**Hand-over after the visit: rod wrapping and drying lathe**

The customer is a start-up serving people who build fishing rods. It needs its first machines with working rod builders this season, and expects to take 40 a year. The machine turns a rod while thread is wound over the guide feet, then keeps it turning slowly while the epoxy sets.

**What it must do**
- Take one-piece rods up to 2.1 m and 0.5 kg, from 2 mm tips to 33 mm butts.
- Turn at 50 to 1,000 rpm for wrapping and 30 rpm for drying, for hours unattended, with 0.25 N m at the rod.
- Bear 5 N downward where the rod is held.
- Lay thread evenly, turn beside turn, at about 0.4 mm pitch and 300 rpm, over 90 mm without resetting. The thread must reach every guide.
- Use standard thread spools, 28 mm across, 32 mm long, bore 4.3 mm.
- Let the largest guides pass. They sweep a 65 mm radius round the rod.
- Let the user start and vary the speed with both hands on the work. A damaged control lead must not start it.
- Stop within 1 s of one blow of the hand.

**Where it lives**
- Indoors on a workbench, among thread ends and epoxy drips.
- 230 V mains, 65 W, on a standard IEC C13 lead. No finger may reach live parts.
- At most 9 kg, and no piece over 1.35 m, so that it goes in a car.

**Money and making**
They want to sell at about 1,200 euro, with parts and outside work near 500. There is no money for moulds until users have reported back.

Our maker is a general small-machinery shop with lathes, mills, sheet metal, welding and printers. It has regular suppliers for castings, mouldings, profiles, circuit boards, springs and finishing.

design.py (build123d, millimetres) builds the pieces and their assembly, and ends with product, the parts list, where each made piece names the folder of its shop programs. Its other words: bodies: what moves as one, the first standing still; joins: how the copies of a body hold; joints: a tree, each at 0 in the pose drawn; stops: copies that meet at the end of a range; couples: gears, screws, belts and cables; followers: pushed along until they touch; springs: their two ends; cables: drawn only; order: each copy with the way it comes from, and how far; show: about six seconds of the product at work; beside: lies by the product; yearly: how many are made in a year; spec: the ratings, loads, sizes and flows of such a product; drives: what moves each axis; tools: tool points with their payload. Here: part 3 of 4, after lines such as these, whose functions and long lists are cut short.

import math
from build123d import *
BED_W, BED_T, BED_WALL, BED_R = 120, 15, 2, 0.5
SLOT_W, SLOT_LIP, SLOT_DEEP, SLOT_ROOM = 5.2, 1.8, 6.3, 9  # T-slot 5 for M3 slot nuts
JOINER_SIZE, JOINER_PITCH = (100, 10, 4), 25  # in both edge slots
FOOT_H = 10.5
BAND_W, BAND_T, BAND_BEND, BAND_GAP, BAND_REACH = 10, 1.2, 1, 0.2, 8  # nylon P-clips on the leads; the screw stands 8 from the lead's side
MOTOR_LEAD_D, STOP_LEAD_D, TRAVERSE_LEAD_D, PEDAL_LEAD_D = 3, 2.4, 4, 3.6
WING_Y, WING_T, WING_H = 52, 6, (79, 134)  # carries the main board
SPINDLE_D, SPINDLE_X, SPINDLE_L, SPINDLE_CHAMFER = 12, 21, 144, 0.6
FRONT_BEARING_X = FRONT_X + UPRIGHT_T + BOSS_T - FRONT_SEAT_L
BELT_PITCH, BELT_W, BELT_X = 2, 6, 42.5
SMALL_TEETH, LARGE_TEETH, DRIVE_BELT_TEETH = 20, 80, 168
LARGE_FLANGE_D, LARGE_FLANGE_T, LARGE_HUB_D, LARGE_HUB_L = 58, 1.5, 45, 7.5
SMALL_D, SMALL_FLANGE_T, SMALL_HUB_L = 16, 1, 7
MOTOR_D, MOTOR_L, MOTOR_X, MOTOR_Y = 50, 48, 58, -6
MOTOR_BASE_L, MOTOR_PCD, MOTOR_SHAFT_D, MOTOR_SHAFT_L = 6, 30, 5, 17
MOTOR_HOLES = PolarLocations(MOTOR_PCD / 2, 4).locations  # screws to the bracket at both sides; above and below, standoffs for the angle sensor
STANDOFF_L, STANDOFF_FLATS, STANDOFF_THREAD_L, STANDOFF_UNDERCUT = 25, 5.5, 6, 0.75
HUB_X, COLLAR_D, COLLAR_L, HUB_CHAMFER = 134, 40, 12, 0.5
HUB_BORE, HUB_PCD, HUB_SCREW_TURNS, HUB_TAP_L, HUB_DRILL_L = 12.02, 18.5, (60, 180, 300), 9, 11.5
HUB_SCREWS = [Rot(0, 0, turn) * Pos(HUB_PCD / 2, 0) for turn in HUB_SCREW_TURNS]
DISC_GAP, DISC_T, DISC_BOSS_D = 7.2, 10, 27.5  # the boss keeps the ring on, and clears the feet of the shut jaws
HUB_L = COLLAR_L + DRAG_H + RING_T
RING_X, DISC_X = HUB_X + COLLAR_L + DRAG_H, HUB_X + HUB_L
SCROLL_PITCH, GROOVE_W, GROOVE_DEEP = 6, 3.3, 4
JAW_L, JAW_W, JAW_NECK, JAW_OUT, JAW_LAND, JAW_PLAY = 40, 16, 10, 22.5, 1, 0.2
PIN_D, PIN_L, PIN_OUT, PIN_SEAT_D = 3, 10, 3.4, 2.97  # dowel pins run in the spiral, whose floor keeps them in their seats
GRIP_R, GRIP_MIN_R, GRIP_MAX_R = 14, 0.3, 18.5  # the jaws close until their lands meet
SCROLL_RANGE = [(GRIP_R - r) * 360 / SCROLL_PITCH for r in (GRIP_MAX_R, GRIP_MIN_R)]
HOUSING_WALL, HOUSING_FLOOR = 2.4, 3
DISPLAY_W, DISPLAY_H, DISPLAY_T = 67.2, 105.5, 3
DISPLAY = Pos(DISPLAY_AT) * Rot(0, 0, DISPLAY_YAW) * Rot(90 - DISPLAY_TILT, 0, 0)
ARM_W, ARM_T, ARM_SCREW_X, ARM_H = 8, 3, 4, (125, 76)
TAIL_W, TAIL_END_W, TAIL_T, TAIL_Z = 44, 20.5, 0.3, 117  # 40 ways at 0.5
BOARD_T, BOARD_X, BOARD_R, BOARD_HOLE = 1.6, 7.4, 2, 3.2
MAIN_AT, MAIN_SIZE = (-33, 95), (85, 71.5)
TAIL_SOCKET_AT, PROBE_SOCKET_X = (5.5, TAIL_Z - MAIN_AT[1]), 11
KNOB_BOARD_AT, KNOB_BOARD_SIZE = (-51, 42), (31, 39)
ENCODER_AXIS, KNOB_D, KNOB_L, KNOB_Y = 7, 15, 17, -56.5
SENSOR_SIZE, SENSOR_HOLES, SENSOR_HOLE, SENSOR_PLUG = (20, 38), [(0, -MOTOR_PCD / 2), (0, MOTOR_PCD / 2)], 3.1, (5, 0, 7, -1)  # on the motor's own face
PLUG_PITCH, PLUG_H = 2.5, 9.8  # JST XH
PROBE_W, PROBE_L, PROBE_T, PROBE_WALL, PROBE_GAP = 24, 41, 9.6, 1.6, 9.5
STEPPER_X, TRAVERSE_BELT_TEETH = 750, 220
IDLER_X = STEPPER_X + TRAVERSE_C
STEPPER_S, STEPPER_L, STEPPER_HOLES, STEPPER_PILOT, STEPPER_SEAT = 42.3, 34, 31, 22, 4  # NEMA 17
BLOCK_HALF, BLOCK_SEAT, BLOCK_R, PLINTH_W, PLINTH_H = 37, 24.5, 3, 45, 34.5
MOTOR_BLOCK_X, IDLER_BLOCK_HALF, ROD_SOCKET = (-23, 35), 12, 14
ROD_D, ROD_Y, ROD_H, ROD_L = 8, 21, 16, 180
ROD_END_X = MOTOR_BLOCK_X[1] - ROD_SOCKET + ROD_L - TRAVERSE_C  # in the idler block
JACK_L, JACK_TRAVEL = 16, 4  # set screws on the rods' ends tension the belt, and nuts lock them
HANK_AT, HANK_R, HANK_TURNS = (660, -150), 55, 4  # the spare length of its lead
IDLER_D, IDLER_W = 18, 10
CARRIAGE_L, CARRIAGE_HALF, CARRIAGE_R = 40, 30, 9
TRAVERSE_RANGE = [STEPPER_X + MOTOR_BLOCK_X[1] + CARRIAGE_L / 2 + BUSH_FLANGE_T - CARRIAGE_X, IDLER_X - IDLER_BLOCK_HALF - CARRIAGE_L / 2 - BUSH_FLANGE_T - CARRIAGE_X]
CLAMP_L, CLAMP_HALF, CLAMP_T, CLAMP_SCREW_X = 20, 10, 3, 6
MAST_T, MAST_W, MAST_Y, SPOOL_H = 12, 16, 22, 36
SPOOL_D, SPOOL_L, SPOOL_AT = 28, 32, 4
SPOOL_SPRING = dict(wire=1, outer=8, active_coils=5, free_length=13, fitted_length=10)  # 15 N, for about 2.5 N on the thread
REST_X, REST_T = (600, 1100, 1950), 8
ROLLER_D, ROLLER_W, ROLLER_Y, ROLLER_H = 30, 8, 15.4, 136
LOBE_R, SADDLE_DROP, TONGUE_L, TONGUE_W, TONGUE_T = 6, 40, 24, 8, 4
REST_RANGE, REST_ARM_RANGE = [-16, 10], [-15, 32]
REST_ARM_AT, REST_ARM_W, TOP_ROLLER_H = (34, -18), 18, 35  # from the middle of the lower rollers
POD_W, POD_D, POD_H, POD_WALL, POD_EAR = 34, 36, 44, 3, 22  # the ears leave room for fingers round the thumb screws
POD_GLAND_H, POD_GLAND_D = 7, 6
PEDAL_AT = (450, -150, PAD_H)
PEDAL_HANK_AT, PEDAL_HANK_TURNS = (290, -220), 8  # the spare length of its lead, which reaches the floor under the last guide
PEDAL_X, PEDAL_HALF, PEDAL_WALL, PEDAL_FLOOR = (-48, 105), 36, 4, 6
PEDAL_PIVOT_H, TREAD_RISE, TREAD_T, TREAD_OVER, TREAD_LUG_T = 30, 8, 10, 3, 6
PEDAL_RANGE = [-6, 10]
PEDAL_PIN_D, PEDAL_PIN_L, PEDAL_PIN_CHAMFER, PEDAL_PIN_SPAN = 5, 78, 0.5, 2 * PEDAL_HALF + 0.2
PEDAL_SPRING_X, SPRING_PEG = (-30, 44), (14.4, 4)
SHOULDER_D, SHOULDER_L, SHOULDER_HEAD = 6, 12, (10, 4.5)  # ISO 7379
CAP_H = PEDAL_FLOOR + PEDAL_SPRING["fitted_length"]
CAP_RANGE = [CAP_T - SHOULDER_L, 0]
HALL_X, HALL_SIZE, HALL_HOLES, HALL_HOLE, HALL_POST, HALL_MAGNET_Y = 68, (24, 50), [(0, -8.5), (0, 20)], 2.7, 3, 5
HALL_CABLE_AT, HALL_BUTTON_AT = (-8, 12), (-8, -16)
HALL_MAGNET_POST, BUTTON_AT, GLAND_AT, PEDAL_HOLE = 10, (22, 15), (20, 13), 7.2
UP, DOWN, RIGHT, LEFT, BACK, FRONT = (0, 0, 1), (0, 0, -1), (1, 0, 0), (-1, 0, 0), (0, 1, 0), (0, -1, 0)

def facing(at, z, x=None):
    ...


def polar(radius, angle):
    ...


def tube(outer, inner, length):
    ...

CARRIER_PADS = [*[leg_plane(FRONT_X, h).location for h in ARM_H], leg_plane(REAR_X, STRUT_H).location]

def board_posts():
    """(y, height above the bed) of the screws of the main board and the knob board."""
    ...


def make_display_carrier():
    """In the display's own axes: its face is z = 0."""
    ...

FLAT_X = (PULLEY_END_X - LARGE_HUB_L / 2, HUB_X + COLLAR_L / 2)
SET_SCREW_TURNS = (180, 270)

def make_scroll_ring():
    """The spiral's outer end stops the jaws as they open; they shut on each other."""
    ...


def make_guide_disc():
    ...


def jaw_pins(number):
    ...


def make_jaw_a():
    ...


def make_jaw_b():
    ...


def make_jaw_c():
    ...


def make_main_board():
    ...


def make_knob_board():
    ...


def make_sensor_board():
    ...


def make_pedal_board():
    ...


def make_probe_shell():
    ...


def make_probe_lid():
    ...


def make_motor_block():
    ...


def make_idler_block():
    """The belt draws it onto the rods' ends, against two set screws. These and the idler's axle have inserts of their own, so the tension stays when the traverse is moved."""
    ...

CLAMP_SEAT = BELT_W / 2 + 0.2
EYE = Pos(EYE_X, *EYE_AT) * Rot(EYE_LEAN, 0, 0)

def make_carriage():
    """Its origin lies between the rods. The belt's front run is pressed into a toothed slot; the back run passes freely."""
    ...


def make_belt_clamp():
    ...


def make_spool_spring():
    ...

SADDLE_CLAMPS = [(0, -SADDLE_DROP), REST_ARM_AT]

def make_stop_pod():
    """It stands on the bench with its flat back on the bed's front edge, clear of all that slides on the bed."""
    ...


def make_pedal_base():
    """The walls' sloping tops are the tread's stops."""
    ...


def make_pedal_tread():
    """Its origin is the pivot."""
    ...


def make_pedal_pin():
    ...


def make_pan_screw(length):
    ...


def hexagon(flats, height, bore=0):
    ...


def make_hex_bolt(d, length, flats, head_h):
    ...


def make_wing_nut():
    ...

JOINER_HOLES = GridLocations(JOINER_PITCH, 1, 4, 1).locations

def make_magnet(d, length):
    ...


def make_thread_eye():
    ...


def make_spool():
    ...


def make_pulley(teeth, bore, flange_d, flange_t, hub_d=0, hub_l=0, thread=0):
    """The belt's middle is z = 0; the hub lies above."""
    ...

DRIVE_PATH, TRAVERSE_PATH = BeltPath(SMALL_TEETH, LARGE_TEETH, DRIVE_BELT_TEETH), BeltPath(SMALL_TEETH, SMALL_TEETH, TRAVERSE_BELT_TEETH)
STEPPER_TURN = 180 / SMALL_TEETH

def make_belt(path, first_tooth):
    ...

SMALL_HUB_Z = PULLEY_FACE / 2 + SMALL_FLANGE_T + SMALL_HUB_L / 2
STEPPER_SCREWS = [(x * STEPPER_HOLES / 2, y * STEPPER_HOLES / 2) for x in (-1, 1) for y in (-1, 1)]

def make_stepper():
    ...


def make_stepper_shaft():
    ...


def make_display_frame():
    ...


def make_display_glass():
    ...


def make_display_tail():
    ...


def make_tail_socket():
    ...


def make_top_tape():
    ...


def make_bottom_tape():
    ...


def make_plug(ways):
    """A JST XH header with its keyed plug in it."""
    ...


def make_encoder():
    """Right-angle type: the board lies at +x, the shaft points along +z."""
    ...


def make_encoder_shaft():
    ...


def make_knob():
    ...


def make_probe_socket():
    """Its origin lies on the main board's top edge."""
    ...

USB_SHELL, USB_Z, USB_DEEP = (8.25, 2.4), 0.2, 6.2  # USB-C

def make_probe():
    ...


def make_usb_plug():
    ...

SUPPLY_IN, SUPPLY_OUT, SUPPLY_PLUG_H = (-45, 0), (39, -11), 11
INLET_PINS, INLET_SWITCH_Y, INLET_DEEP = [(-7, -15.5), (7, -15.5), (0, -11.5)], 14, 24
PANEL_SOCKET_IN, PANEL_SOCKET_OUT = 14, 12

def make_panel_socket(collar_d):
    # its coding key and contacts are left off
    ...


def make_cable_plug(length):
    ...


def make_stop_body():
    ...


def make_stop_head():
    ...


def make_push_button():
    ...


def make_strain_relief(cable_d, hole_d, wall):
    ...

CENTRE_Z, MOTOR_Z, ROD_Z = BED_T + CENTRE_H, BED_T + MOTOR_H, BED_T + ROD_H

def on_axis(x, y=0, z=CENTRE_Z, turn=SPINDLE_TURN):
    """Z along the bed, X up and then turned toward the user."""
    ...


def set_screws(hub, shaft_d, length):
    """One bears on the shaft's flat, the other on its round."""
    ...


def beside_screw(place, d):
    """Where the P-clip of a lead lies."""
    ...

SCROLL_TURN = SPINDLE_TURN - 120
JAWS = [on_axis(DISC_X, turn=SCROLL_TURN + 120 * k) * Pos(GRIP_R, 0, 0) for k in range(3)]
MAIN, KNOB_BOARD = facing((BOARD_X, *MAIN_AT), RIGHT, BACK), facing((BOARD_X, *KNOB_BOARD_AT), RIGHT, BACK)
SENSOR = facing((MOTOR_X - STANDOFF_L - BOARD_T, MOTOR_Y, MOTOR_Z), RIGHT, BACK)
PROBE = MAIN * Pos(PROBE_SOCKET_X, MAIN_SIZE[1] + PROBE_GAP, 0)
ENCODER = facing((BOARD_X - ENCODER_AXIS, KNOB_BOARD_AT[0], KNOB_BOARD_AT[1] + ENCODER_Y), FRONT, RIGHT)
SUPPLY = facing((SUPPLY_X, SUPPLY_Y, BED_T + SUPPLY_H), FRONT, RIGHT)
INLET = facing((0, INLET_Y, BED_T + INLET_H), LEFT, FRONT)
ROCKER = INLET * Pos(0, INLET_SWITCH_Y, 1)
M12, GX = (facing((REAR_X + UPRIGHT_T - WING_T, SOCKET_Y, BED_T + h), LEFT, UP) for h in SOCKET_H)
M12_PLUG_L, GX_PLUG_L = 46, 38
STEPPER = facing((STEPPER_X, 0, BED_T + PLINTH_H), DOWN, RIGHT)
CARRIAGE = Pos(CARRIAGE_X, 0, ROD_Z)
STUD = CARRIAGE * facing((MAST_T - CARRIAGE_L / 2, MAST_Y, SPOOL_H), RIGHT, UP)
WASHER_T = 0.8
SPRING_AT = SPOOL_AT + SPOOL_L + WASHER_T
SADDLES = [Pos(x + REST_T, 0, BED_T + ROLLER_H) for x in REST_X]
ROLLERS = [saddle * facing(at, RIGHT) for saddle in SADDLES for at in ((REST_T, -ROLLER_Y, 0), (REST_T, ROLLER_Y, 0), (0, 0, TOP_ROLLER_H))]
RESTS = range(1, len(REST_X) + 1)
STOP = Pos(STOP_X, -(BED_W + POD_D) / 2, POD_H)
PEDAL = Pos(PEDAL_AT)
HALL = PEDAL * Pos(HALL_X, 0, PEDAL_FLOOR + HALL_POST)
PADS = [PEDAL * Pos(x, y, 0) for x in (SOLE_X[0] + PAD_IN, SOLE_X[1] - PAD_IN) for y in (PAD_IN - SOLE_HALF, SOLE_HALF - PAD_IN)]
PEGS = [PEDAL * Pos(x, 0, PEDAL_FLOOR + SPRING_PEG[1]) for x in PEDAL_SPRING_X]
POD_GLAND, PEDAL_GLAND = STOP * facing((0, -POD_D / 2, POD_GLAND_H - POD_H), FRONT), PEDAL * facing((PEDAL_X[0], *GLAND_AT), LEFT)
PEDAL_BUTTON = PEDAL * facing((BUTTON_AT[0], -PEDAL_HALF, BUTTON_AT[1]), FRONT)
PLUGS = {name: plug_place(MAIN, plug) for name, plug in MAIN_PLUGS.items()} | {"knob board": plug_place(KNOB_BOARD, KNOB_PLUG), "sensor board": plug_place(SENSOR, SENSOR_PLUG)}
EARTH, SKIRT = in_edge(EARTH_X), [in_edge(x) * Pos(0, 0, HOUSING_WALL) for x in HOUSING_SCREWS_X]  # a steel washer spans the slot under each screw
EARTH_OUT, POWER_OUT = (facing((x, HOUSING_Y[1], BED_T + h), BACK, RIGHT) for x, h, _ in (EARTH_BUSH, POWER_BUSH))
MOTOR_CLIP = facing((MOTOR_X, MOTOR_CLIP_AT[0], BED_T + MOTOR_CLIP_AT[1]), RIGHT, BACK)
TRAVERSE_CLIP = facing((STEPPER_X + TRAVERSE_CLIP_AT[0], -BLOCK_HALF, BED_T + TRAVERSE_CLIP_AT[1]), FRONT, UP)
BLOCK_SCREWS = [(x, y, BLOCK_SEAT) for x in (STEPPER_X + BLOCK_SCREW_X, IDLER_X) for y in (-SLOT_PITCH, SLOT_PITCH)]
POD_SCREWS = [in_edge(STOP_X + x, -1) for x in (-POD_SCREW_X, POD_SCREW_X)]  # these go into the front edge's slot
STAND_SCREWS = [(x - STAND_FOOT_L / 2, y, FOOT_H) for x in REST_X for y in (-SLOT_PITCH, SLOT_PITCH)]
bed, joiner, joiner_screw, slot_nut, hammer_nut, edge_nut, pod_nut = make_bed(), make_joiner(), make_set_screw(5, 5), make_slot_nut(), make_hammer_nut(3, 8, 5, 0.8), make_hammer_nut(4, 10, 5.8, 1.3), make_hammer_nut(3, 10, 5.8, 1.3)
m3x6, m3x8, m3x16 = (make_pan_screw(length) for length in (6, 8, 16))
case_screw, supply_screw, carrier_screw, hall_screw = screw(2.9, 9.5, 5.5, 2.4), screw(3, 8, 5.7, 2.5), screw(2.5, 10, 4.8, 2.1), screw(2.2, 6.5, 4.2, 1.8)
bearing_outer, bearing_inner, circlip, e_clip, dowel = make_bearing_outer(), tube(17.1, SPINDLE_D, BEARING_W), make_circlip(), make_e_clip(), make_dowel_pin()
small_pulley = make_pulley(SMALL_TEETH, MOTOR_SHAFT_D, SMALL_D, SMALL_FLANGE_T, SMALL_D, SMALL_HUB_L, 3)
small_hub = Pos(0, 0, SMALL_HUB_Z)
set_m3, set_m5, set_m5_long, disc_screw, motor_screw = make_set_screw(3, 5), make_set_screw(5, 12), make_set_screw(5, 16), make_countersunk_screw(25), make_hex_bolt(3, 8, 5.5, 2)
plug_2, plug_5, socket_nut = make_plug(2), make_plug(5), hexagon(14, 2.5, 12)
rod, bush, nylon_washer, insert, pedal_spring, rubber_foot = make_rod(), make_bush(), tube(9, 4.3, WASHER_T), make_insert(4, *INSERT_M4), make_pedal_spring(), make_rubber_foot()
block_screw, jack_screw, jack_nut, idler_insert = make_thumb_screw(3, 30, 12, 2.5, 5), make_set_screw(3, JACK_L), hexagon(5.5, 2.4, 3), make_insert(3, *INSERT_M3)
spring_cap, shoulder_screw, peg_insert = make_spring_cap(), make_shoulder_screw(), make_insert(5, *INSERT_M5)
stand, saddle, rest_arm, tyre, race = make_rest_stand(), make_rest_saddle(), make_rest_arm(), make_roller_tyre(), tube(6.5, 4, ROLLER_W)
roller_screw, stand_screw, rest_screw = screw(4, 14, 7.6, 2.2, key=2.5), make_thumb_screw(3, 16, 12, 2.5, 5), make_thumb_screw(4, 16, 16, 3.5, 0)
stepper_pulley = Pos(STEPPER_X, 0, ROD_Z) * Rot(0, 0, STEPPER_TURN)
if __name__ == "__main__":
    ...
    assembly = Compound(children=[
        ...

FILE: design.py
        on_axis(RING_X, turn=SCROLL_TURN) * make_scroll_ring(),  # Scroll ring-1
        on_axis(DISC_X) * make_guide_disc(),  # Guide disc-1
        *[on_axis(DISC_X + DISC_GAP + DISC_T) * at * disc_screw for at in HUB_SCREWS],  # Disc screw
        JAWS[0] * make_jaw_a(),  # Jaw A-1
        JAWS[1] * make_jaw_b(),  # Jaw B-1
        JAWS[2] * make_jaw_c(),  # Jaw C-1
        *[JAWS[k] * Pos(x, 0, -PIN_OUT) * dowel for k in range(3) for x in jaw_pins(k)],  # Jaw pin
        DISPLAY * make_display_carrier(),  # Display carrier-1
        *[pad * Pos(0, 0, ARM_T) * carrier_screw for pad in CARRIER_PADS],  # Carrier screw
        DISPLAY * make_display_frame(),  # Display frame-1
        DISPLAY * make_display_glass(),  # Display glass-1
        Pos(0, 0, TAIL_Z) * make_display_tail(),  # Display tail-1
        DISPLAY * Pos(0, DISPLAY_H / 2, 0) * make_top_tape(),  # Top tape-1
        DISPLAY * Pos(0, -DISPLAY_H / 2, 0) * make_bottom_tape(),  # Bottom tape-1
        MAIN * make_main_board(),  # Main board-1
        KNOB_BOARD * make_knob_board(),  # Knob board-1
        SENSOR * make_sensor_board(),  # Sensor board-1
        *[facing((BOARD_X, y, BED_T + h), LEFT) * case_screw for y, h in board_posts()],  # Board screw
        *[SENSOR * facing((x, y, 0), DOWN) * m3x6 for x, y in SENSOR_HOLES],  # Sensor screw
        MAIN * Pos(*TAIL_SOCKET_AT) * make_tail_socket(),  # Tail socket-1
        *[PLUGS[name] * plug_2 for name in ("power", "stop")],  # Two-way plug
        PLUGS["motor"] * make_plug(3),  # Three-way plug-1
        PLUGS["stepper"] * make_plug(4),  # Four-way plug-1
        *[PLUGS[name] * plug_5 for name in ("pedal", "sensor", "knob", "sensor board", "knob board")],  # Five-way plug
        ENCODER * make_encoder(),  # Encoder body-1
        ENCODER * make_encoder_shaft(),  # Encoder shaft-1
        ENCODER * Pos(0, 0, KNOB_BOARD_AT[0] - KNOB_Y) * make_knob(),  # Knob-1
        MAIN * Pos(PROBE_SOCKET_X, MAIN_SIZE[1]) * make_probe_socket(),  # Probe socket-1
        PROBE * make_probe(),  # Debug probe-1
        PROBE * make_probe_shell(),  # Probe shell-1
        PROBE * make_probe_lid(),  # Probe lid-1
        PROBE * facing((0, PROBE_L, USB_Z), BACK, RIGHT) * make_usb_plug(),  # USB plug-1
        M12 * make_panel_socket(17),  # Traverse socket-1
        M12 * Pos(0, 0, -WING_T - 2.5) * socket_nut,  # Traverse socket nut-1
        M12 * make_cable_plug(M12_PLUG_L),  # Traverse plug-1
        GX * make_panel_socket(15),  # Pedal socket-1
        GX * Pos(0, 0, -WING_T - 2.5) * socket_nut,  # Pedal socket nut-1
        GX * make_cable_plug(GX_PLUG_L),  # Pedal plug-1
        Pos(STEPPER_X, 0, BED_T) * make_motor_block(),  # Motor block-1
        Pos(IDLER_X, 0, BED_T) * make_idler_block(),  # Idler block-1
        *[Pos(x, y, BED_T + h) * block_screw for x, y, h in BLOCK_SCREWS],  # Block screw
        *[facing((IDLER_X + IDLER_BLOCK_HALF, y, ROD_Z), RIGHT) * idler_insert for y in (-ROD_Y, ROD_Y)],  # Tension insert
        *[facing((IDLER_X + ROD_END_X + JACK_L, y, ROD_Z), RIGHT) * jack_screw for y in (-ROD_Y, ROD_Y)],  # Tension screw
        *[facing((IDLER_X + IDLER_BLOCK_HALF, y, ROD_Z), RIGHT) * jack_nut for y in (-ROD_Y, ROD_Y)],  # Tension nut
        facing((IDLER_X, 0, BED_T), DOWN) * idler_insert,  # Idler insert-1
        Pos(IDLER_X, 0, BED_T + BLOCK_SEAT) * make_pan_screw(25),  # Idler screw-1
        STEPPER * make_stepper(),  # Stepper-1
        STEPPER * Rot(0, 0, -STEPPER_TURN) * make_stepper_shaft(),  # Stepper shaft-1
        *[STEPPER * Pos(x, y, STEPPER_SEAT) * m3x8 for x, y in STEPPER_SCREWS],  # Stepper screw
        stepper_pulley * small_pulley,  # Stepper pulley-1
        *[at * set_m3 for at in set_screws(stepper_pulley * small_hub, MOTOR_SHAFT_D, 5)],  # Stepper set screw
        Pos(IDLER_X, 0, ROD_Z) * Rot(0, 0, STEPPER_TURN) * make_pulley(SMALL_TEETH, 5.1, IDLER_D, SMALL_FLANGE_T),  # Idler wheel-1
        Pos(IDLER_X, 0, ROD_Z - IDLER_W / 2) * tube(5, 3, IDLER_W),  # Idler race-1
        Pos(STEPPER_X, 0, ROD_Z) * make_belt(TRAVERSE_PATH, BELT_PITCH / 2),  # Traverse belt-1
        *[facing((STEPPER_X + MOTOR_BLOCK_X[1] - ROD_SOCKET, y, ROD_Z), RIGHT) * rod for y in (-ROD_Y, ROD_Y)],  # Carbon rod
        CARRIAGE * make_carriage(),  # Carriage-1
        *[CARRIAGE * facing((end * CARRIAGE_L / 2, -ROD_Y, 0), (end, 0, 0)) * bush for end in (-1, 1)],  # Bush
        CARRIAGE * Pos(0, 0, CLAMP_SEAT) * make_belt_clamp(),  # Belt clamp-1
        *[CARRIAGE * Pos(x, 0, CLAMP_SEAT + CLAMP_T) * case_screw for x in (-CLAMP_SCREW_X, CLAMP_SCREW_X)],  # Clamp screw
        CARRIAGE * EYE * make_thread_eye(),  # Thread eye-1
        STUD * facing((0, 0, -MAST_T), DOWN) * make_hex_bolt(4, 70, 7, 2.8),  # Spool stud-1
        STUD * hexagon(7, SPOOL_AT - WASHER_T, 4),  # Stud nut-1
        *[STUD * Pos(0, 0, z) * nylon_washer for z in (SPOOL_AT - WASHER_T, SPOOL_AT + SPOOL_L)],  # Friction washer
        STUD * Pos(0, 0, SPOOL_AT) * make_spool(),  # Spool-1
        STUD * Pos(0, 0, SPRING_AT) * make_spool_spring(),  # Spool spring-1
        STUD * Pos(0, 0, SPRING_AT + SPOOL_SPRING["fitted_length"]) * make_wing_nut(),  # Wing nut-1
        *[Pos(x, 0, BED_T) * stand for x in REST_X],  # Rest stand
        *[Pos(x, y, BED_T + h) * stand_screw for x, y, h in STAND_SCREWS],  # Stand screw
        *[at * saddle for at in SADDLES],  # Rest saddle
        *[at * Pos(-REST_T, 0, TOP_ROLLER_H) * rest_arm for at in SADDLES],  # Rest arm
        *[at * insert for at in ROLLERS],  # Roller insert
        *[at * facing((REST_T, y, z), RIGHT) * insert for at in SADDLES for y, z in SADDLE_CLAMPS],  # Clamp insert

        *[at * facing((-REST_T, y, z), LEFT) * rest_screw for at in SADDLES for y, z in SADDLE_CLAMPS],  # Rest screw
        *[at * race for at in ROLLERS],  # Roller race
        *[at * tyre for at in ROLLERS],  # Roller
        *[at * Pos(0, 0, ROLLER_W) * roller_screw for at in ROLLERS],  # Roller screw
        STOP * Pos(0, 0, -POD_H) * make_stop_pod(),  # Stop pod-1
        *[at * Pos(0, 0, -SLOT_LIP) * pod_nut for at in POD_SCREWS],  # Pod nut
        *[at * Pos(0, 0, FOOT_H) * stand_screw for at in POD_SCREWS],  # Pod screw
        STOP * make_stop_body(),  # Stop button-1
        STOP * make_stop_head(),  # Stop head-1
        STOP * Pos(0, 0, -POD_WALL - 4) * tube(20, 16, 4),  # Stop nut-1
        POD_GLAND * make_strain_relief(2.6, POD_GLAND_D, POD_WALL),  # Stop lead relief-1
        PEDAL * make_pedal_base(),  # Pedal base-1
        PEDAL * Pos(0, 0, PEDAL_PIVOT_H) * make_pedal_tread(),  # Pedal tread-1
        PEDAL * facing((0, 0, PEDAL_PIVOT_H), BACK) * make_pedal_pin(),  # Pedal pin-1
        *[PEDAL * facing((0, side * PEDAL_PIN_SPAN / 2, PEDAL_PIVOT_H), (0, side, 0), DOWN) * e_clip for side in (-1, 1)],  # E-clip
        *[PEDAL * Pos(x, 0, PEDAL_FLOOR) * pedal_spring for x in PEDAL_SPRING_X],  # Pedal spring
        *[PEDAL * Pos(x, 0, CAP_H) * spring_cap for x in PEDAL_SPRING_X],  # Spring cap
        *[at * peg_insert for at in PEGS],  # Peg insert
        *[at * shoulder_screw for at in PEGS],  # Spring screw
        HALL * make_pedal_board(),  # Pedal board-1
        *[HALL * Pos(x, y, BOARD_T) * hall_screw for x, y in HALL_HOLES],  # Pedal board screw
        PEDAL * Pos(HALL_X, HALL_MAGNET_Y, PEDAL_PIVOT_H + TREAD_RISE - HALL_MAGNET_POST) * make_magnet(6, 3),  # Pedal magnet-1
        PEDAL_BUTTON * make_push_button(),  # Arming button-1
        PEDAL_BUTTON * hexagon(10, 1.8, 7),  # Arming button nut-1
        PEDAL_GLAND * make_strain_relief(3.8, PEDAL_HOLE, PEDAL_WALL),  # Strain relief-1
        *[at * rubber_foot for at in PADS],  # Pedal foot
    ])


# ---------------------------------------------------------------- product


def copies(name, *numbers):
    return [f"{name}-{n}" for n in numbers]


def made(folder, material="PETG", finish="black plastic", **more):
    return {"folder": folder, "material": material, "finish": finish, **more}


def bought(name, material, finish, grams, *threads, **more):
    return {"bought": name, "material": material, "finish": finish, "grams": grams, **({"threads": list(threads)} if threads else {}), **more}


def thread(male, d, pitch, start, end):
    return {"male": male, "d": d, "pitch": pitch, "from": list(start), "to": list(end)}


def hub_threads(d, pitch, bore, hub_d, z):
    return [thread(False, d, pitch, (*polar(bore / 2, turn), z), (*polar(hub_d / 2, turn), z)) for turn in SET_SCREW_TURNS]


def spot(place, *at):
    return list((place * Pos(*at)).position)


def way(place, *direction):
    return list((place * Pos(*direction)).position - place.position)


def put(names, source=None, travel=30, **more):
    return {"put": [names] if isinstance(names, str) else list(names), **({"from": list(source), "travel": travel} if source else {}), **more}


def group(name, *steps):
    return {"group": name, "steps": list(steps)}


def one_by_one(names, places, travel=30):
    return [put(name, way(place, *UP), travel) for name, place in zip(names, places)]


def hinge(name, on, at, axis, **more):
    return {"name": name, "type": "hinge", "on": on, "moves": name, "at": list(at), "axis": list(axis), **more}


def slide(name, on, at, axis, span, **more):
    return {"name": name, "type": "slide", "on": on, "moves": name, "at": list(at), "axis": list(axis), "range": list(span), **more}


def cable(d, colour, start, *points, end):
    """start, end and each place where the cable is held: a point and the way that it runs there. Elsewhere a point alone."""
    line = [p if len(p) == 2 else (p, None) for p in (start, *points, end)]
    ways = [start[1], *[held or (Vector(*b) - Vector(*a)).normalized() for (a, _), (_, held), (b, _) in zip(line, line[1:], line[2:])], end[1]]
    return {"d": d, "finish": f"{colour} plastic", "through": [["frame", list(p), list(along)] for (p, _), along in zip(line, ways)]}


def out_of(place, *at):
    return spot(place, *at), way(place, *UP)


def into(place, *at):
    return spot(place, *at), way(place, *DOWN)


def tab(x, y, leaving):
    return spot(INLET, x, y, -INLET_DEEP - 8), RIGHT if leaving else LEFT


def supply_lead(y):
    """Into the side of the supply's mains plug."""
    return spot(SUPPLY, SUPPLY_IN[0] - 4.25, y, BOARD_T + SUPPLY_PLUG_H / 2), RIGHT


def through(place, wall, y=0, inward=False):
    """Both ends of a strain relief bush."""
    return [into(place, 0, y, z) for z in (8, -wall - 4)] if inward else [out_of(place, 0, y, z) for z in (-wall - 4, 8)]


def clipped(place, d):
    return [(spot(beside_screw(place, d), 0, y, BAND_T + d / 2), way(place, *BACK)) for y in (-BAND_W / 2, BAND_W / 2)]


def hank(at, d, turns):
    """A lead's spare length lies in a coil on the bench, each turn on the one before."""
    return [(Vector(*at, d / 2 + 0.5 + (d + 0.3) * a / 360) + Vector(polar(HANK_R, 90 - a)), (*polar(1, -a), 0)) for a in range(0, 360 * turns + 1, 45)]


def rest_steps(n):
    low, top = (3 * n - 2, 3 * n - 1), 3 * n
    rollers = lambda numbers: [step for k in numbers for step in (put(f"Roller insert-{k}", RIGHT), put([f"Roller race-{k}", f"Roller-{k}"], RIGHT), put(f"Roller screw-{k}", RIGHT))]
    return [
        group(f"arm {n}", put(f"Rest arm-{n}"), *rollers([top])),
        group(f"saddle {n}", put(f"Rest saddle-{n}"), put(copies("Clamp insert", 2 * n - 1, 2 * n), RIGHT), *rollers(low), put(f"@arm {n}", LEFT), put(f"Rest screw-{2 * n}", LEFT)),
        group(f"rest {n}", put(f"Rest stand-{n}"), put(f"@saddle {n}", RIGHT), put(f"Rest screw-{2 * n - 1}", LEFT)),
        put(f"@rest {n}", UP), put(copies("Stand screw", 2 * n - 1, 2 * n), UP),
    ]


MOTOR = "brushless outrunner motor 5048, 190 KV, 24 V, shaft 5"
STEPPER_NAME = "stepper motor NEMA 17, 34 long, with socket, D shaft 5, 0.26 N m at 1.3 A"
SUPPLY_NAME = "open frame power supply 230 V to 24 V, 2.7 A, 65 W, class II"
INLET_NAME = "mains inlet module IEC C14 with two-pole switch and 2 A fuse, 250 V, end snaps for a 2 mm panel"
DISPLAY_NAME = "TFT display module 4.3 inch, 272 x 480, RGB, 3.3 V"
ENCODER_NAME = "rotary encoder 12 mm, right angle, 25 mm flatted shaft, 24 detents, push switch"
STOP_NAME = "latching mushroom stop button for a 16 mm hole, 30 mm head, 1 NC, 30 V 3 A"
M12_NAME, GX_NAME = "M12 A-coded panel socket with nut, 8 poles, 30 V 2 A", "GX12 panel socket with nut, 5 poles, 125 V 3 A"
ROLLER_NAME, IDLER_NAME = "polyurethane-tyred ball bearing 4 x 30 x 7, inner ring 8 wide", "idler pulley GT2, 20 teeth, on ball bearings, bore 3"
BUTTON_NAME = "panel push button 7 mm, momentary, 1 NO, 50 V 0.5 A"
SMALL_PULLEY = bought("toothed pulley GT2, 20 teeth, for 6 mm belt, bore 5, two M3 holes", "aluminium 6061", "aluminium", 6, *hub_threads(3, 0.5, MOTOR_SHAFT_D, SMALL_D, SMALL_HUB_Z))
SOCKET_THREADS = thread(True, 12, 1, (0, 0, -9), (0, 0, 0)), thread(True, 12, 1, (0, 0, 3), (0, 0, PANEL_SOCKET_OUT))
SOCKET_NUT_THREAD, PLUG_THREAD = thread(False, 12, 1, (0, 0, 0), (0, 0, 2.5)), thread(False, 12, 1, (0, 0, 4), (0, 0, PANEL_SOCKET_OUT))
JAW_NAMES = ["Jaw A-1", "Jaw B-1", "Jaw C-1"]
MAIN_SOCKETS = ["Tail socket-1", "Probe socket-1", "Three-way plug-1", *copies("Two-way plug", 1, 2), "Four-way plug-1", *copies("Five-way plug", 1, 2, 3)]
SUPPLY_PLUG_Z = BOARD_T + SUPPLY_PLUG_H
PEDAL_CABLE_Y = PEDAL_AT[1] + GLAND_AT[0]

product = {
    "name": "Rod wrapping and drying lathe",
    "yearly": 40,
    "pieces": {
        "Bed": made("bed", "aluminium 6063-T6", "anodised aluminium"),
        "Front upright": made("front_upright", "PA12"),
        "Rear upright": made("rear_upright", "PA12"),
        "Supply housing": made("supply_housing", "ABS V0"),
        "Mains cover": made("mains_cover", "PC V0", "clear"),
        "Motor bracket": made("motor_bracket", "aluminium 5052-H32", "black anodised"),
        "Display carrier": made("display_carrier"),
        "Spindle": made("spindle", "stainless steel 303", "ground steel"),
        "Chuck hub": made("chuck_hub", "aluminium 6061-T6", "black anodised", threads=[*hub_threads(5, 0.8, SPINDLE_D, COLLAR_D, COLLAR_L / 2), *[thread(False, 3, 0.5, (*polar(HUB_PCD / 2, a), HUB_L), (*polar(HUB_PCD / 2, a), HUB_L - HUB_TAP_L)) for a in HUB_SCREW_TURNS]]),
        "Scroll ring": made("scroll_ring", "PA12"),
        "Guide disc": made("guide_disc", "PA12"),
        "Jaw A": made("jaw_a", "PA12"),
        "Jaw B": made("jaw_b", "PA12"),
        "Jaw C": made("jaw_c", "PA12"),
        "Main board": made("main_board", "FR4", "green circuit board"),
        "Knob board": made("knob_board", "FR4", "green circuit board"),
        "Sensor board": made("sensor_board", "FR4", "green circuit board"),
        "Pedal board": made("pedal_board", "FR4", "green circuit board"),
        "Probe shell": made("probe_shell"),
        "Probe lid": made("probe_lid"),
        "Motor block": made("motor_block"),
        "Idler block": made("idler_block"),
        "Carriage": made("carriage"),
        "Belt clamp": made("belt_clamp"),
        "Spool spring": made("spool_spring", "stainless steel 304", "stainless steel"),
        "Rest stand": made("rest_stand"),
        "Rest saddle": made("rest_saddle"),
        "Rest arm": made("rest_arm"),
        "Stop pod": made("stop_pod"),
        "Pedal base": made("pedal_base"),
        "Pedal tread": made("pedal_tread"),
        "Pedal pin": made("pedal_pin", "stainless steel 303", "stainless steel"),
        "Pedal spring": made("pedal_spring", "spring steel", "blackened steel"),
        "Spring cap": made("spring_cap", "PA12"),
        "Joiner": bought("straight connector for profile, slot 6, 100 x 10 x 4, four M5 holes, steel", "mild steel", "zinc steel", 29, *[thread(False, 5, 0.8, spot(at, 0, 0, 0), spot(at, 0, 0, -JOINER_SIZE[2])) for at in JOINER_HOLES]),
        "Joiner screw": {"bought": "ISO4026 M5x5"},
        "Hammer nut": bought("hammer nut for profile, slot 5, M3, steel", "mild steel", "zinc steel", 0.9, thread(False, 3, 0.5, (0, 0, 0.8), (0, 0, -3.1))),
        "Edge nut": bought("hammer nut for profile 20, slot 6, M4, steel", "mild steel", "zinc steel", 1.2, thread(False, 4, 0.7, (0, 0, 1.3), (0, 0, -3.1))),
        "Edge washer": bought("large or penny washer ISO7093 M4, 12 x 1, zinc steel", "mild steel", "zinc steel", 0.77),
        "Slot nut": bought("T-slot nut for profile, slot 5, M3, drop-in with ball, steel", "mild steel", "zinc steel", 2.6, thread(False, 3, 0.5, (0, 0, 0.8), (0, 0, -3.7))),
        "Foot screw": {"bought": "ISO7045 M3x16"},
        "Base screw": {"bought": "ISO7045 M3x8"},
        "Housing screw": {"bought": "ISO7045 M4x8"},
        "Motor screw": {"bought": "ISO4017 M3x8"},
        "Motor washer": {"bought": "ISO7089 M3"},
        "Sensor standoff": bought("male-female hexagon standoff M3 x 25 + 6, 5.5 across flats, brass", "brass", "brass", 5.57, thread(True, 3, 0.5, (0, 0, -STANDOFF_UNDERCUT), (0, 0, -STANDOFF_THREAD_L)), thread(False, 3, 0.5, (0, 0, STANDOFF_L), (0, 0, STANDOFF_L - STANDOFF_THREAD_L))),
        **{f"{lead} lead clip": bought(f"nylon P-clip {d} mm, 10 wide, M4, black", "pa6", "black plastic", 0.5, flexible=True) for lead, d in (("Motor", MOTOR_LEAD_D), ("Stop", STOP_LEAD_D), ("Traverse", TRAVERSE_LEAD_D))},
        "Motor clip screw": {"bought": "ISO7045 M4x10"},
        "Motor clip nut": {"bought": "ISO4032 M4"},
        "Clip screw": {"bought": "TAPPING 3.9x9.5"},
        "Stepper screw": {"bought": "ISO7045 M3x8"},
        "Pod nut": bought("hammer nut for profile 20, slot 6, M3, steel", "mild steel", "zinc steel", 1.4, thread(False, 3, 0.5, (0, 0, 1.3), (0, 0, -3.1))),
        "Pod screw": bought("knurled thumb screw M3 x 16, with collar, head 12 x 7.5", "steel", "zinc steel", 4.1, thread(True, 3, 0.5, (0, 0, 0), (0, 0, -16))),
        "Block screw": bought("knurled thumb screw M3 x 30, with collar, head 12 x 7.5", "steel", "zinc steel", 4.9, thread(True, 3, 0.5, (0, 0, 0), (0, 0, -30))),
        "Tension screw": {"bought": "ISO4026 M3x16"},
        "Tension nut": {"bought": "ISO4032 M3"},
        "Tension insert": {"bought": "INSERT M3x6"},
        "Idler screw": {"bought": "ISO7045 M3x25"},
        "Idler insert": {"bought": "INSERT M3x6"},
        "Spring screw": bought("shoulder screw 6 x 12, M5, ISO 7379, 12.9", "alloy steel 12.9", "blackened steel", 6.4, thread(True, 5, 0.8, (0, 0, -2.4), (0, 0, -9.5))),
        "Peg insert": {"bought": "INSERT M5x8"},
        "Earth screw": {"bought": "ISO7045 M4x8"},
        "Earth spring washer": bought("spring lock washer M4, DIN 127 B, 4.1 x 7.6 x 0.9", "spring steel", "zinc steel", 0.19),
        "Disc screw": {"bought": "ISO10642 M3x25", "finish": "blackened steel"},
        "Roller screw": {"bought": "ISO7380 M4x14"},
        "Cover screw": {"bought": "TAPPING 2.9x9.5"},
        "Board screw": {"bought": "TAPPING 2.9x9.5"},
        "Clamp screw": {"bought": "TAPPING 2.9x9.5"},
        "Supply screw": {"bought": "TAPPING 3x8"},
        "Carrier screw": {"bought": "TAPPING 2.5x10"},
        "Sensor screw": {"bought": "ISO7045 M3x6"},
        "Pedal board screw": {"bought": "TAPPING 2.2x6.5"},
        "Motor set screw": {"bought": "ISO4026 M3x5"},
        "Stepper set screw": {"bought": "ISO4026 M3x5"},
        "Hub set screw": {"bought": "ISO4026 M5x12"},
        "Pulley set screw": {"bought": "ISO4026 M5x16"},
        "Stand screw": bought("knurled thumb screw M3 x 16, with collar, head 12 x 7.5", "steel", "zinc steel", 4.1, thread(True, 3, 0.5, (0, 0, 0), (0, 0, -16))),
        "Rest screw": bought("knurled thumb screw M4 x 16, low, head 16 x 3.5", "steel", "zinc steel", 6.8, thread(True, 4, 0.7, (0, 0, 0), (0, 0, -16))),
        "Roller insert": {"bought": "INSERT M4x6"},
        "Clamp insert": {"bought": "INSERT M4x6"},
        "Jaw pin": {"bought": "ISO2338 3x10"},
        "Spool stud": {"bought": "ISO4017 M4x70"},
        "Stud nut": {"bought": "ISO4032 M4"},
        "Wing nut": bought("self-locking wing nut M4 with nylon insert, 20 across", "steel", "zinc steel", 1.9, thread(False, 4, 0.7, (0, 0, 0), (0, 0, 5.2))),
        "Friction washer": {"bought": "NYLON M4"},
        "E-clip": {"bought": "DIN6799 4"},
        "Sensor magnet": bought("neodymium disc magnet 5 x 5, magnetised across its diameter", "neodymium", "nickel", 0.73),
        "Pedal magnet": {"bought": "MAGNET 6x3"},
        "Bearing outer ring": {"bought": "BEARING 6001"},
        "Bearing inner ring": {"bought": "BEARING 6001"},
        "Circlip": bought("shaft circlip DIN 471 12 x 1, groove 11.5 x 1.1", "spring steel", "blackened spring steel", 0.5),
        "Bore circlip": bought("bore circlip DIN 472 28 x 1.2, groove 29.4 x 1.3", "spring steel", "blackened spring steel", 1.78),
        "Drag washer": bought("wave spring washer 25 x 35 x 0.4, for 25 mm shaft, 60 N", "spring steel", "bright steel", 1.44, flexible=True),
        "Motor base": bought(MOTOR, "aluminium", "black anodised", 40, *[thread(False, 3, 0.5, spot(at, 0, 0, 0), spot(at, 0, 0, MOTOR_BASE_L)) for at in MOTOR_HOLES]),
        "Motor stator": bought(MOTOR, "copper on silicon steel", "copper", 150),
        "Motor rotor": bought(MOTOR, "steel with magnets", "black paint", 95),
        "Motor cap": bought(MOTOR, "aluminium", "#b01e24 paint", 14),
        "Motor shaft": bought(MOTOR, "steel", "ground steel", 12),
        "Motor pulley": SMALL_PULLEY,
        "Stepper pulley": SMALL_PULLEY,
        "Spindle pulley": bought("timing pulley GT2, 80 teeth, 6 mm belt, bore 12", "aluminium 6061", "aluminium", 82, *hub_threads(5, 0.8, SPINDLE_D, LARGE_HUB_D, FLAT_X[0] - BELT_X)),
        "Drive belt": bought("timing belt round-tooth 2 mm, 6 wide, endless, 336 long, 168 teeth", "rubber", "black rubber", 2.5, flexible=True),
        "Traverse belt": bought("timing belt round-tooth 2 mm, 6 wide, endless, 440 long, 220 teeth", "rubber", "black rubber", 3.2, flexible=True),
        "Stepper": bought(STEPPER_NAME, "laminated steel", "black paint", 216, *[thread(False, 3, 0.5, (x, y, 0), (x, y, -4.5)) for x, y in STEPPER_SCREWS]),
        "Stepper shaft": bought(STEPPER_NAME, "stainless steel 303", "ground steel", 6),
        "Idler wheel": bought(IDLER_NAME, "aluminium 6061", "aluminium", 4),
        "Idler race": bought(IDLER_NAME, "bearing steel", "bright steel", 1),
        "Carbon rod": bought("ground carbon fibre rod 8 x 180", "carbon fibre", "#1c1c1e plastic", 14),
        "Bush": bought("flanged plain bush 8 x 10 x 10, flange 15, plastic", "filled pa6 with solid lubricant", "dark grey plastic", 0.55),
        "Thread eye": bought("flanged ceramic thread eyelet, bore 1, shank 3 x 4, polished", "alumina ceramic", "#f2e4e0 plastic", 0.15),
        "Spool": bought("spool of nylon wrapping thread, size A, 100 yards", "PS", "#1f4fa0 plastic", 12),
        "Roller": bought(ROLLER_NAME, "polyurethane on bearing steel", "#303030 plastic", 8),
        "Roller race": bought(ROLLER_NAME, "bearing steel", "bright steel", 1.3),
        "Display frame": bought(DISPLAY_NAME, "stainless steel", "#7d6f66 paint", 25),
        "Display glass": bought(DISPLAY_NAME, "glass", "#a9bcd6 plastic", 24),
        "Display tail": bought(DISPLAY_NAME, "polyimide", "#8a5a1e plastic", 1, flexible=True),
        "Top tape": bought("clear adhesive tape 9 mm", "PET", "clear", 0.1, flexible=True),
        "Bottom tape": bought("clear adhesive tape 12 mm", "PET", "clear", 0.1, flexible=True),
        "Tail socket": bought("FFC connector, 40 ways at 0.5, flip lock", "LCP", "white plastic", 0.5),
        "Two-way plug": bought("JST XH header and plug, 2 ways, 3 A", "PA6", "white plastic", 0.5),
        "Three-way plug": bought("JST XH header and plug, 3 ways, 3 A", "PA6", "white plastic", 0.7),
        "Four-way plug": bought("JST XH header and plug, 4 ways, 3 A", "PA6", "white plastic", 0.9),
        "Five-way plug": bought("JST XH header and plug, 5 ways, 3 A", "PA6", "white plastic", 1.1),
        "Encoder body": bought(ENCODER_NAME, "zinc steel", "zinc steel", 4.5),
        "Encoder shaft": bought(ENCODER_NAME, "aluminium", "aluminium", 1.4),
        "Knob": bought("control knob for shaft 6 mm D, 15 x 17, black", "ABS", "black plastic", 3),
        "Probe socket": bought("card edge connector, 10 ways, straddle mount", "PA6", "#e8dfc8 plastic", 1),
        "Debug probe": bought("SWD debug probe module, USB-C, 5 V", "circuit board", "#202838 plastic", 4),
        "USB plug": bought("USB-C lead with short moulded plug, 5 V", "pvc, with a copper cable", "white plastic", 3.3),
        "Supply board": bought(SUPPLY_NAME, "circuit board", "#1d2a22 plastic", 30),
        "Supply transformer": bought(SUPPLY_NAME, "ferrite and copper wire", "#c9b23a plastic", 75),
        "Supply capacitors": bought(SUPPLY_NAME, "aluminium, sleeved", "#1f4a48 plastic", 25),
        "Supply plugs": bought(SUPPLY_NAME, "nylon", "white plastic", 4),
        "Mains inlet": bought(INLET_NAME, "pa6", "black plastic", 27),
        "Mains rocker": bought(INLET_NAME, "pc", "red plastic", 1.5),
        "Earth terminal": bought("ring terminal M4 for 0.75 mm2", "tinned copper", "tin", 0.6),
        "Traverse socket": bought(M12_NAME, "brass", "nickel", 14, *SOCKET_THREADS),
        "Traverse socket nut": bought(M12_NAME, "brass", "nickel", 1.5, SOCKET_NUT_THREAD),
        "Traverse plug": bought("M12 A-coded moulded plug, 8 poles, 30 V 2 A", "PA6", "black plastic", 18, PLUG_THREAD),
        "Pedal socket": bought(GX_NAME, "zinc", "nickel", 9, *SOCKET_THREADS),
        "Pedal socket nut": bought(GX_NAME, "zinc", "nickel", 1.5, SOCKET_NUT_THREAD),
        "Pedal plug": bought("GX12 plug, 5 poles, 125 V 3 A", "zinc", "nickel", 12, PLUG_THREAD),
        "Stop button": bought(STOP_NAME, "pa6", "yellow plastic", 10, thread(True, 16, 1, (0, 0, -10), (0, 0, 0))),
        "Stop head": bought(STOP_NAME, "pa6", "red plastic", 6),
        "Stop nut": bought(STOP_NAME, "pa6", "grey plastic", 1.5, thread(False, 16, 1, (0, 0, 0), (0, 0, 4))),
        "Arming button": bought(BUTTON_NAME, "pa6", "black plastic", 2.5, thread(True, 7, 0.75, (0, 0, -PEDAL_WALL), (0, 0, 3))),
        "Arming button nut": bought(BUTTON_NAME, "brass", "nickel", 0.6, thread(False, 7, 0.75, (0, 0, 0), (0, 0, 1.8))),
        "Strain relief": bought("strain relief bush for 3.8 mm cable, snap-in", "TPE", "black rubber", 0.6),
        "Stop lead relief": bought("strain relief bush for 2.6 mm cable, snap-in", "TPE", "black rubber", 0.4),
        "Power lead relief": bought("strain relief bush for 4.4 mm cable, snap-in", "TPE", "black rubber", 0.7),
        "Earth lead relief": bought("strain relief bush for 2.2 mm cable, snap-in", "TPE", "black rubber", 0.4),
        "Pedal foot": {"bought": "FOOT 10x3"},
    },
    "bodies": {
        "frame": ["Bed-1"],
        "spindle": ["Spindle-1", "Spindle pulley-1", "Chuck hub-1", "Guide disc-1", "Drag washer-1", *copies("Bearing inner ring", 1, 2), *copies("Circlip", 1, 2, 3, 4), *copies("Pulley set screw", 1, 2), *copies("Hub set screw", 1, 2), *copies("Disc screw", 1, 2, 3)],
        "motor": ["Motor rotor-1", "Motor cap-1", "Motor shaft-1", "Motor pulley-1", "Sensor magnet-1", *copies("Motor set screw", 1, 2)],
        "scroll": ["Scroll ring-1"],
        **{f"jaw {k + 1}": [name, *copies("Jaw pin", 2 * k + 1, 2 * k + 2)] for k, name in enumerate(JAW_NAMES)},
        "knob": ["Knob-1", "Encoder shaft-1"],
        "traverse": ["Carriage-1", "Belt clamp-1", "Thread eye-1", "Spool stud-1", "Stud nut-1", "Spool spring-1", "Wing nut-1", *copies("Bush", 1, 2), *copies("Clamp screw", 1, 2), *copies("Friction washer", 1, 2)],
        "stepper": ["Stepper shaft-1", "Stepper pulley-1", *copies("Stepper set screw", 1, 2)],
        "idler": ["Idler wheel-1"],
        "spool": ["Spool-1"],
        **{f"saddle {n}": [f"Rest saddle-{n}", *[c for name in ("Clamp insert", "Rest screw") for c in copies(name, 2 * n - 1, 2 * n)], *[c for name in ("Roller insert", "Roller race", "Roller screw") for c in copies(name, 3 * n - 2, 3 * n - 1)]] for n in RESTS},
        **{f"rest arm {n}": [f"Rest arm-{n}", *[f"{name}-{3 * n}" for name in ("Roller insert", "Roller race", "Roller screw")]] for n in RESTS},
        **{f"roller {n}": [f"Roller-{n}"] for n in range(1, len(ROLLERS) + 1)},
        "stop": ["Stop head-1"],
        "mains switch": ["Mains rocker-1"],
        "pedal": ["Pedal tread-1", "Pedal magnet-1"],
        **{f"spring cap {n}": [f"Spring cap-{n}", f"Pedal spring-{n}"] for n in (1, 2)},
    },
    # Set screws, motor screws, standoffs, disc screws, roller screws and spring screws go in with thread lock.
    "joins": [
        ["Bearing outer ring-1", "Front upright-1", "press"],
        *[[f"Circlip-{n}", "Spindle-1", "snap"] for n in (1, 2, 3, 4)], ["Bore circlip-1", "Front upright-1", "snap"],
        ["Sensor magnet-1", "Motor pulley-1", "glue"],
        *[[f"Jaw pin-{n + 1}", JAW_NAMES[n // 2], "press"] for n in range(6)],
        *[[name, "Supply housing-1", "snap"] for name in ("Mains inlet-1", "Power lead relief-1", "Earth lead relief-1")],
        *[[name, "Main board-1", "solder"] for name in MAIN_SOCKETS],  # only the header of each plug is soldered; the plug pulls out of it
        ["Five-way plug-5", "Knob board-1", "solder"], ["Encoder body-1", "Knob board-1", "solder"], ["Five-way plug-4", "Sensor board-1", "solder"],
        ["Knob-1", "Encoder shaft-1", "press"],
        ["Display frame-1", "Display carrier-1", "glue"], ["Top tape-1", "Display frame-1", "glue"], ["Top tape-1", "Display carrier-1", "glue"], ["Bottom tape-1", "Display frame-1", "glue"],  # adhesive tape, double-sided behind the display
        ["Probe lid-1", "Probe shell-1", "glue"], ["Debug probe-1", "Probe lid-1", "glue"],
        ["Debug probe-1", "Probe socket-1", "press"], ["USB plug-1", "Debug probe-1", "press"],  # plugged in, and held by their spring contacts
        *[[f"Bush-{n}", "Carriage-1", "glue"] for n in (1, 2)],
        *[[f"Carbon rod-{n}", "Motor block-1", "glue"] for n in (1, 2)],
        ["Thread eye-1", "Carriage-1", "glue"],
        *[[f"Roller insert-{n + 1}", f"Rest {'arm' if n % 3 == 2 else 'saddle'}-{n // 3 + 1}", "press"] for n in range(len(ROLLERS))],  # knurled, and melted in with a hot tip
        *[[f"Clamp insert-{n + 1}", f"Rest saddle-{n // 2 + 1}", "press"] for n in range(2 * len(RESTS))],  # melted in likewise
        *[[name, "Idler block-1", "press"] for name in ("Idler insert-1", *copies("Tension insert", 1, 2))], *[[name, "Pedal base-1", "press"] for name in copies("Peg insert", 1, 2)],  # likewise
        ["Pedal magnet-1", "Pedal tread-1", "glue"], *[[f"Pedal foot-{n}", "Pedal base-1", "glue"] for n in (1, 2, 3, 4)],
        ["Strain relief-1", "Pedal base-1", "snap"], ["Stop lead relief-1", "Stop pod-1", "snap"],
    ],
    "joints": [
        hinge("spindle", "frame", (FRONT_BEARING_X, 0, CENTRE_Z), RIGHT),
        hinge("motor", "frame", (MOTOR_X, MOTOR_Y, MOTOR_Z), RIGHT),
        hinge("scroll", "spindle", (RING_X, 0, CENTRE_Z), RIGHT, range=SCROLL_RANGE, holds_by=["Drag washer-1", "Scroll ring-1"]),
        *[slide(f"jaw {k + 1}", "spindle", spot(at, JAW_L / 2, 0, DISC_GAP), way(at, *RIGHT), (GRIP_MIN_R - GRIP_R, GRIP_MAX_R - GRIP_R)) for k, at in enumerate(JAWS)],
        hinge("knob", "frame", ENCODER.position, FRONT),
        slide("traverse", "frame", CARRIAGE.position, RIGHT, TRAVERSE_RANGE),
        hinge("stepper", "frame", (STEPPER_X, 0, ROD_Z), UP),
        hinge("idler", "frame", (IDLER_X, 0, ROD_Z), UP),
        hinge("spool", "traverse", STUD.position, RIGHT, holds_by=["Friction washer-2", "Spool-1"]),
        *[slide(f"saddle {n}", "frame", spot(at, 0, 0, -SADDLE_DROP), UP, REST_RANGE, holds_by=[f"Rest screw-{2 * n - 1}", f"Rest stand-{n}"]) for n, at in enumerate(SADDLES, 1)],
        *[slide(f"rest arm {n}", f"saddle {n}", spot(at, 0, *REST_ARM_AT), UP, REST_ARM_RANGE, holds_by=[f"Rest screw-{2 * n}", f"Rest arm-{n}"]) for n, at in enumerate(SADDLES, 1)],
        *[hinge(f"roller {n + 1}", f"{'rest arm' if n % 3 == 2 else 'saddle'} {n // 3 + 1}", at.position, RIGHT) for n, at in enumerate(ROLLERS)],
        slide("stop", "frame", STOP.position, DOWN, (0, 4), holds_by=["Stop head-1", "Stop button-1"]),
        hinge("mains switch", "frame", ROCKER.position, way(ROCKER, *FRONT), range=[0, 17], holds_by=["Mains rocker-1", "Mains inlet-1"]),
        hinge("pedal", "frame", spot(PEDAL, 0, 0, PEDAL_PIVOT_H), BACK, range=PEDAL_RANGE),
        *[slide(f"spring cap {n}", "frame", spot(at, 0, 0, SHOULDER_L), UP, CAP_RANGE) for n, at in enumerate(PEGS, 1)],
    ],
    "stops": [
        *[{"joint": "pedal", "at": at, "between": ["Pedal tread-1", "Pedal base-1"]} for at in PEDAL_RANGE],
        {"joint": "scroll", "at": SCROLL_RANGE[0], "between": ["Scroll ring-1", "Jaw pin-6"]}, {"joint": "scroll", "at": SCROLL_RANGE[1], "between": ["Jaw A-1", "Jaw B-1"]},
        {"joint": "traverse", "at": TRAVERSE_RANGE[0], "between": ["Bush-1", "Motor block-1"]}, {"joint": "traverse", "at": TRAVERSE_RANGE[1], "between": ["Bush-2", "Idler block-1"]},
        *[{"joint": f"saddle {n}", "at": at, "between": [f"Rest saddle-{n}", f"Rest stand-{n}"]} for n in RESTS for at in REST_RANGE],
        *[{"joint": f"rest arm {n}", "at": at, "between": [f"Rest arm-{n}", f"Rest saddle-{n}"]} for n in RESTS for at in REST_ARM_RANGE],
        *[{"joint": f"spring cap {n}", "at": 0, "between": [f"Spring cap-{n}", f"Spring screw-{n}"]} for n in (1, 2)],
    ],
    "couples": [
        {"follows": "motor", "drive": "spindle", "ratio": LARGE_TEETH / SMALL_TEETH, "between": ["Motor pulley-1", "Spindle pulley-1"], "belt": "Drive belt-1"},
        *[{"follows": f"jaw {k + 1}", "drive": "scroll", "ratio": -SCROLL_PITCH / 360, "between": [f"Jaw pin-{2 * k + 1}", "Scroll ring-1"]} for k in range(3)],
        {"follows": "stepper", "drive": "traverse", "ratio": 360 / (SMALL_TEETH * BELT_PITCH), "between": ["Stepper pulley-1", "Carriage-1"], "belt": "Traverse belt-1"},
        {"follows": "idler", "drive": "stepper", "ratio": 1, "between": ["Idler wheel-1", "Stepper pulley-1"], "belt": "Traverse belt-1"},
    ],
    "followers": [{"joint": f"spring cap {n}", "between": [f"Spring cap-{n}", "Pedal tread-1"], "toward": 1} for n in (1, 2)],
    "springs": [{"copy": f"Pedal spring-{n}", "from": ["frame", spot(PEDAL, x, 0, PEDAL_FLOOR)], "to": [f"spring cap {n}", spot(PEDAL, x, 0, CAP_H)]} for n, x in enumerate(PEDAL_SPRING_X, 1)],
    # Spindle: 0.0435 N m an ampere x 4 x 0.95 at the 1.6 A limit, which motor and bridge bear for good. With a rod and the thread's pull it reaches 1,000 rpm in 0.75 s, and stops in 0.5 s.
    # Traverse: 0.16 N m at 0.8 A on a 6.37 pitch radius.
    "drives": [
        {"joint": "spindle", "by": ["Motor stator-1", "Motor rotor-1"], "rated": 0.26, "peak": 0.26, "speed": 6000, "brake": False},
        {"joint": "traverse", "by": ["Stepper-1", "Stepper shaft-1"], "rated": 15, "peak": 25, "speed": 40, "brake": False},
    ],
    "tools": [{"on": "Guide disc-1", "at": [DISC_X + DISC_GAP + DISC_T + JAW_OUT, 0, CENTRE_Z], "payload_kg": 0.5}],
    # Rails: mains 100 to 240 V, C14 inlet, 2 A fuse, two-pole switch, to the class II supply; earth to a screw of its own in the bed's back edge.
    #   24 V 2.7 A from the supply, red pair to the main board's 2 A fuse; a chopper there, behind a 0.3 A resettable fuse, burns the braking energy. 3.3 V 0.5 A from the board's TPS5430; 19 V 40 mA backlight from 24 V.
    # Spindle motor: DRV8313 bridge with two shunt amplifiers, 1.6 A, three-core lead. Its angle: MT6701 on the sensor board, five-core lead.
    # Stepper: TMC2226, 0.8 A, through the M12 socket; set up over its UART, it reports the stall that homes the carriage against the motor block. Its lead reaches the extension's end.
    # Pedal's two opposed Hall sensors and arming button: controller inputs, through the GX12 socket and a 3.5 m lead, pin to pin; with the lead cut or unplugged, resistors pull them to off.
    # Knob: controller inputs, a red pair for supply and a black three-core lead. Display: 40-way tail.
    # Stop button: yellow pair. Its opening contact cuts the stepper driver at once and has the spindle braked; a timer on the board cuts the bridge 0.9 s later. The logic stays on.
    "cables": [
        cable(2, "brown", tab(7, -15.5, True), (39, 30, 51), end=tab(4, INLET_SWITCH_Y - 3.5, False)),
        cable(2, "blue", tab(-7, -15.5, True), (39, 43, 51), end=tab(-4, INLET_SWITCH_Y - 3.5, False)),
        cable(2, "brown", tab(4, INLET_SWITCH_Y + 3.5, True), (41, 36, 66), end=supply_lead(4)),
        cable(2, "blue", tab(-4, INLET_SWITCH_Y + 3.5, True), (40, 46, 66), (43, 46, 54), end=supply_lead(-4)),
        cable(2, "#7ab52a", tab(0, -11.5, True), (39.5, 40, 38.5), (42, 47, 31), *through(EARTH_OUT, HOUSING_WALL), (44, 80, 23), (46, 77, 12), (40, 66, 7.5), end=(spot(EARTH, 11, 0, 3), LEFT)),
        *[cable(2, "red", out_of(SUPPLY, SUPPLY_OUT[0] + 2.5 * s, SUPPLY_OUT[1], SUPPLY_PLUG_Z), (138.5 + 2.5 * s, 30, 52), (140 + 2.5 * s, 28, 68), (143 + 2.2 * s, 30, 80 - s), (149 + 1.2 * s, 38, 80 - 1.5 * s), (153.5, 45, 72.5 - 1.4 * s), *through(POWER_OUT, HOUSING_WALL, 1.1 * s), (146, 80, 69 - 1.1 * s), (130, 75, 71 - 1.1 * s),
                (108, 66, 76 - 1.1 * s), (74, 65.5, 81 - 1.1 * s), (54 - s, 66.5, 90 - s), (47.5 - 1.1 * s, 59, 97), (45 - 1.1 * s, 42, 99), (39 - 0.5 * s, 32 + s, 101), (29, 30 + 1.1 * s, 101), end=into(PLUGS["power"], 1.25 * s, 0, PLUG_H)) for s in (-1, 1)],
        cable(MOTOR_LEAD_D, "black", ((MOTOR_X + 3.5, MOTOR_Y + 6, MOTOR_Z + 21), UP), *clipped(MOTOR_CLIP, MOTOR_LEAD_D), (57.2, 1.5, 96.5), (48, 1.5, 100), (33, 3, 100), end=into(PLUGS["motor"], 0, 0, PLUG_H)),
        cable(2.6, "black", out_of(PLUGS["sensor board"], 0, 0, PLUG_H), (-4, -2, 64), (-13, 10, 86), end=into(PLUGS["sensor"], 0, 0, PLUG_H)),
        *[cable(2.4, colour, out_of(PLUGS["knob board"], 2.5 * s, 0, PLUG_H), (-13, -33 - 2.5 * s, 54), (-14, -17 - 2.5 * s, 86), end=into(PLUGS["knob"], 2.5 * s, 0, PLUG_H)) for s, colour in ((1, "red"), (-1, "black"))],
        cable(2.2, "black", out_of(PLUGS["stepper"], 0, 0, PLUG_H), (32, 35, 110.5), (46, 42, 109), (53, 64, 105), (54, 73, 90), end=out_of(M12, 0, 0, -PANEL_SOCKET_IN)),
        cable(2.2, "black", out_of(PLUGS["pedal"], 0, 0, PLUG_H), (32, 34.5, 116.5), (45, 41, 117), (53, 57, 115), (52, 70, 108), end=out_of(GX, 0, 0, -PANEL_SOCKET_IN)),

        cable(TRAVERSE_LEAD_D, "black", out_of(M12, 0, 0, M12_PLUG_L), (-40, 73, 68), (-46, 66, 34), (-42, 48, 9), ((-35, 20, 2.5), FRONT), (-30, -30, 2.5), (-35, -48, 2.5), (-32, -67, 2.5), (-22, -83, 2.5), (-8, -96, 2.5), (13, -105, 2.5), (60, -114, 2.5), (130, -118, 2.5), (280, -118, 2.5), (335, -106, 2.5),
              (390, -95, 2.5), (450, -95, 2.5), *hank(HANK_AT, TRAVERSE_LEAD_D, HANK_TURNS), (720, -95, 14), ((800, -95, 2.5), RIGHT), ((STEPPER_X + 200, -95, 2.5), RIGHT), (STEPPER_X + 215, -80, 2.5), *[((STEPPER_X + x, -65, 2.5), LEFT) for x in (200, 150)], (STEPPER_X + 130, -65, 4), (STEPPER_X + 90, -65, 15), (STEPPER_X + 55, -52, 22), (STEPPER_X + 28, -42, 23), *clipped(TRAVERSE_CLIP, TRAVERSE_LEAD_D),
              (STEPPER_X - 20, -42, 28), (STEPPER_X - 32, -48, 48), (STEPPER_X - 22, -54, 70), (STEPPER_X - 5, -46, 78), end=(spot(STEPPER, 0, STEPPER_S / 2 + 5, 5 - STEPPER_L), BACK)),
        cable(PEDAL_LEAD_D, "black", out_of(GX, 0, 0, GX_PLUG_L), (-42, 73, 93), (-58, 69, 52), (-62, 56, 15), ((-61, 22, 2), FRONT), (-58, -21, 2), (-50, -45, 2), (-35, -77, 2), (-15, -98, 2), (10, -111, 2), (50, -126, 2), (110, PEDAL_CABLE_Y, 2), ((180, PEDAL_CABLE_Y, 2), RIGHT),
              (210, -136, 4), (235, -148, 5.5), (260, -160, 3.5), *hank(PEDAL_HANK_AT, PEDAL_LEAD_D, PEDAL_HANK_TURNS), (325, -155, 30), (355, -138, 21), *through(PEDAL_GLAND, PEDAL_WALL, inward=True), spot(PEDAL, 30, GLAND_AT[0] - 2, GLAND_AT[1]), end=(spot(HALL, *HALL_CABLE_AT, BOARD_T + 1.8), RIGHT)),
        *[cable(1, colour, into(PEDAL_BUTTON, 1.8 * s, 0, -17), spot(PEDAL, 31, -13 - 1.2 * s, 14), spot(PEDAL, 46, -15 - 1.5 * s, 12), end=(spot(HALL, HALL_BUTTON_AT[0], HALL_BUTTON_AT[1] - 1.8 * s, BOARD_T + 0.5), RIGHT)) for s, colour in ((-1, "red"), (1, "black"))],
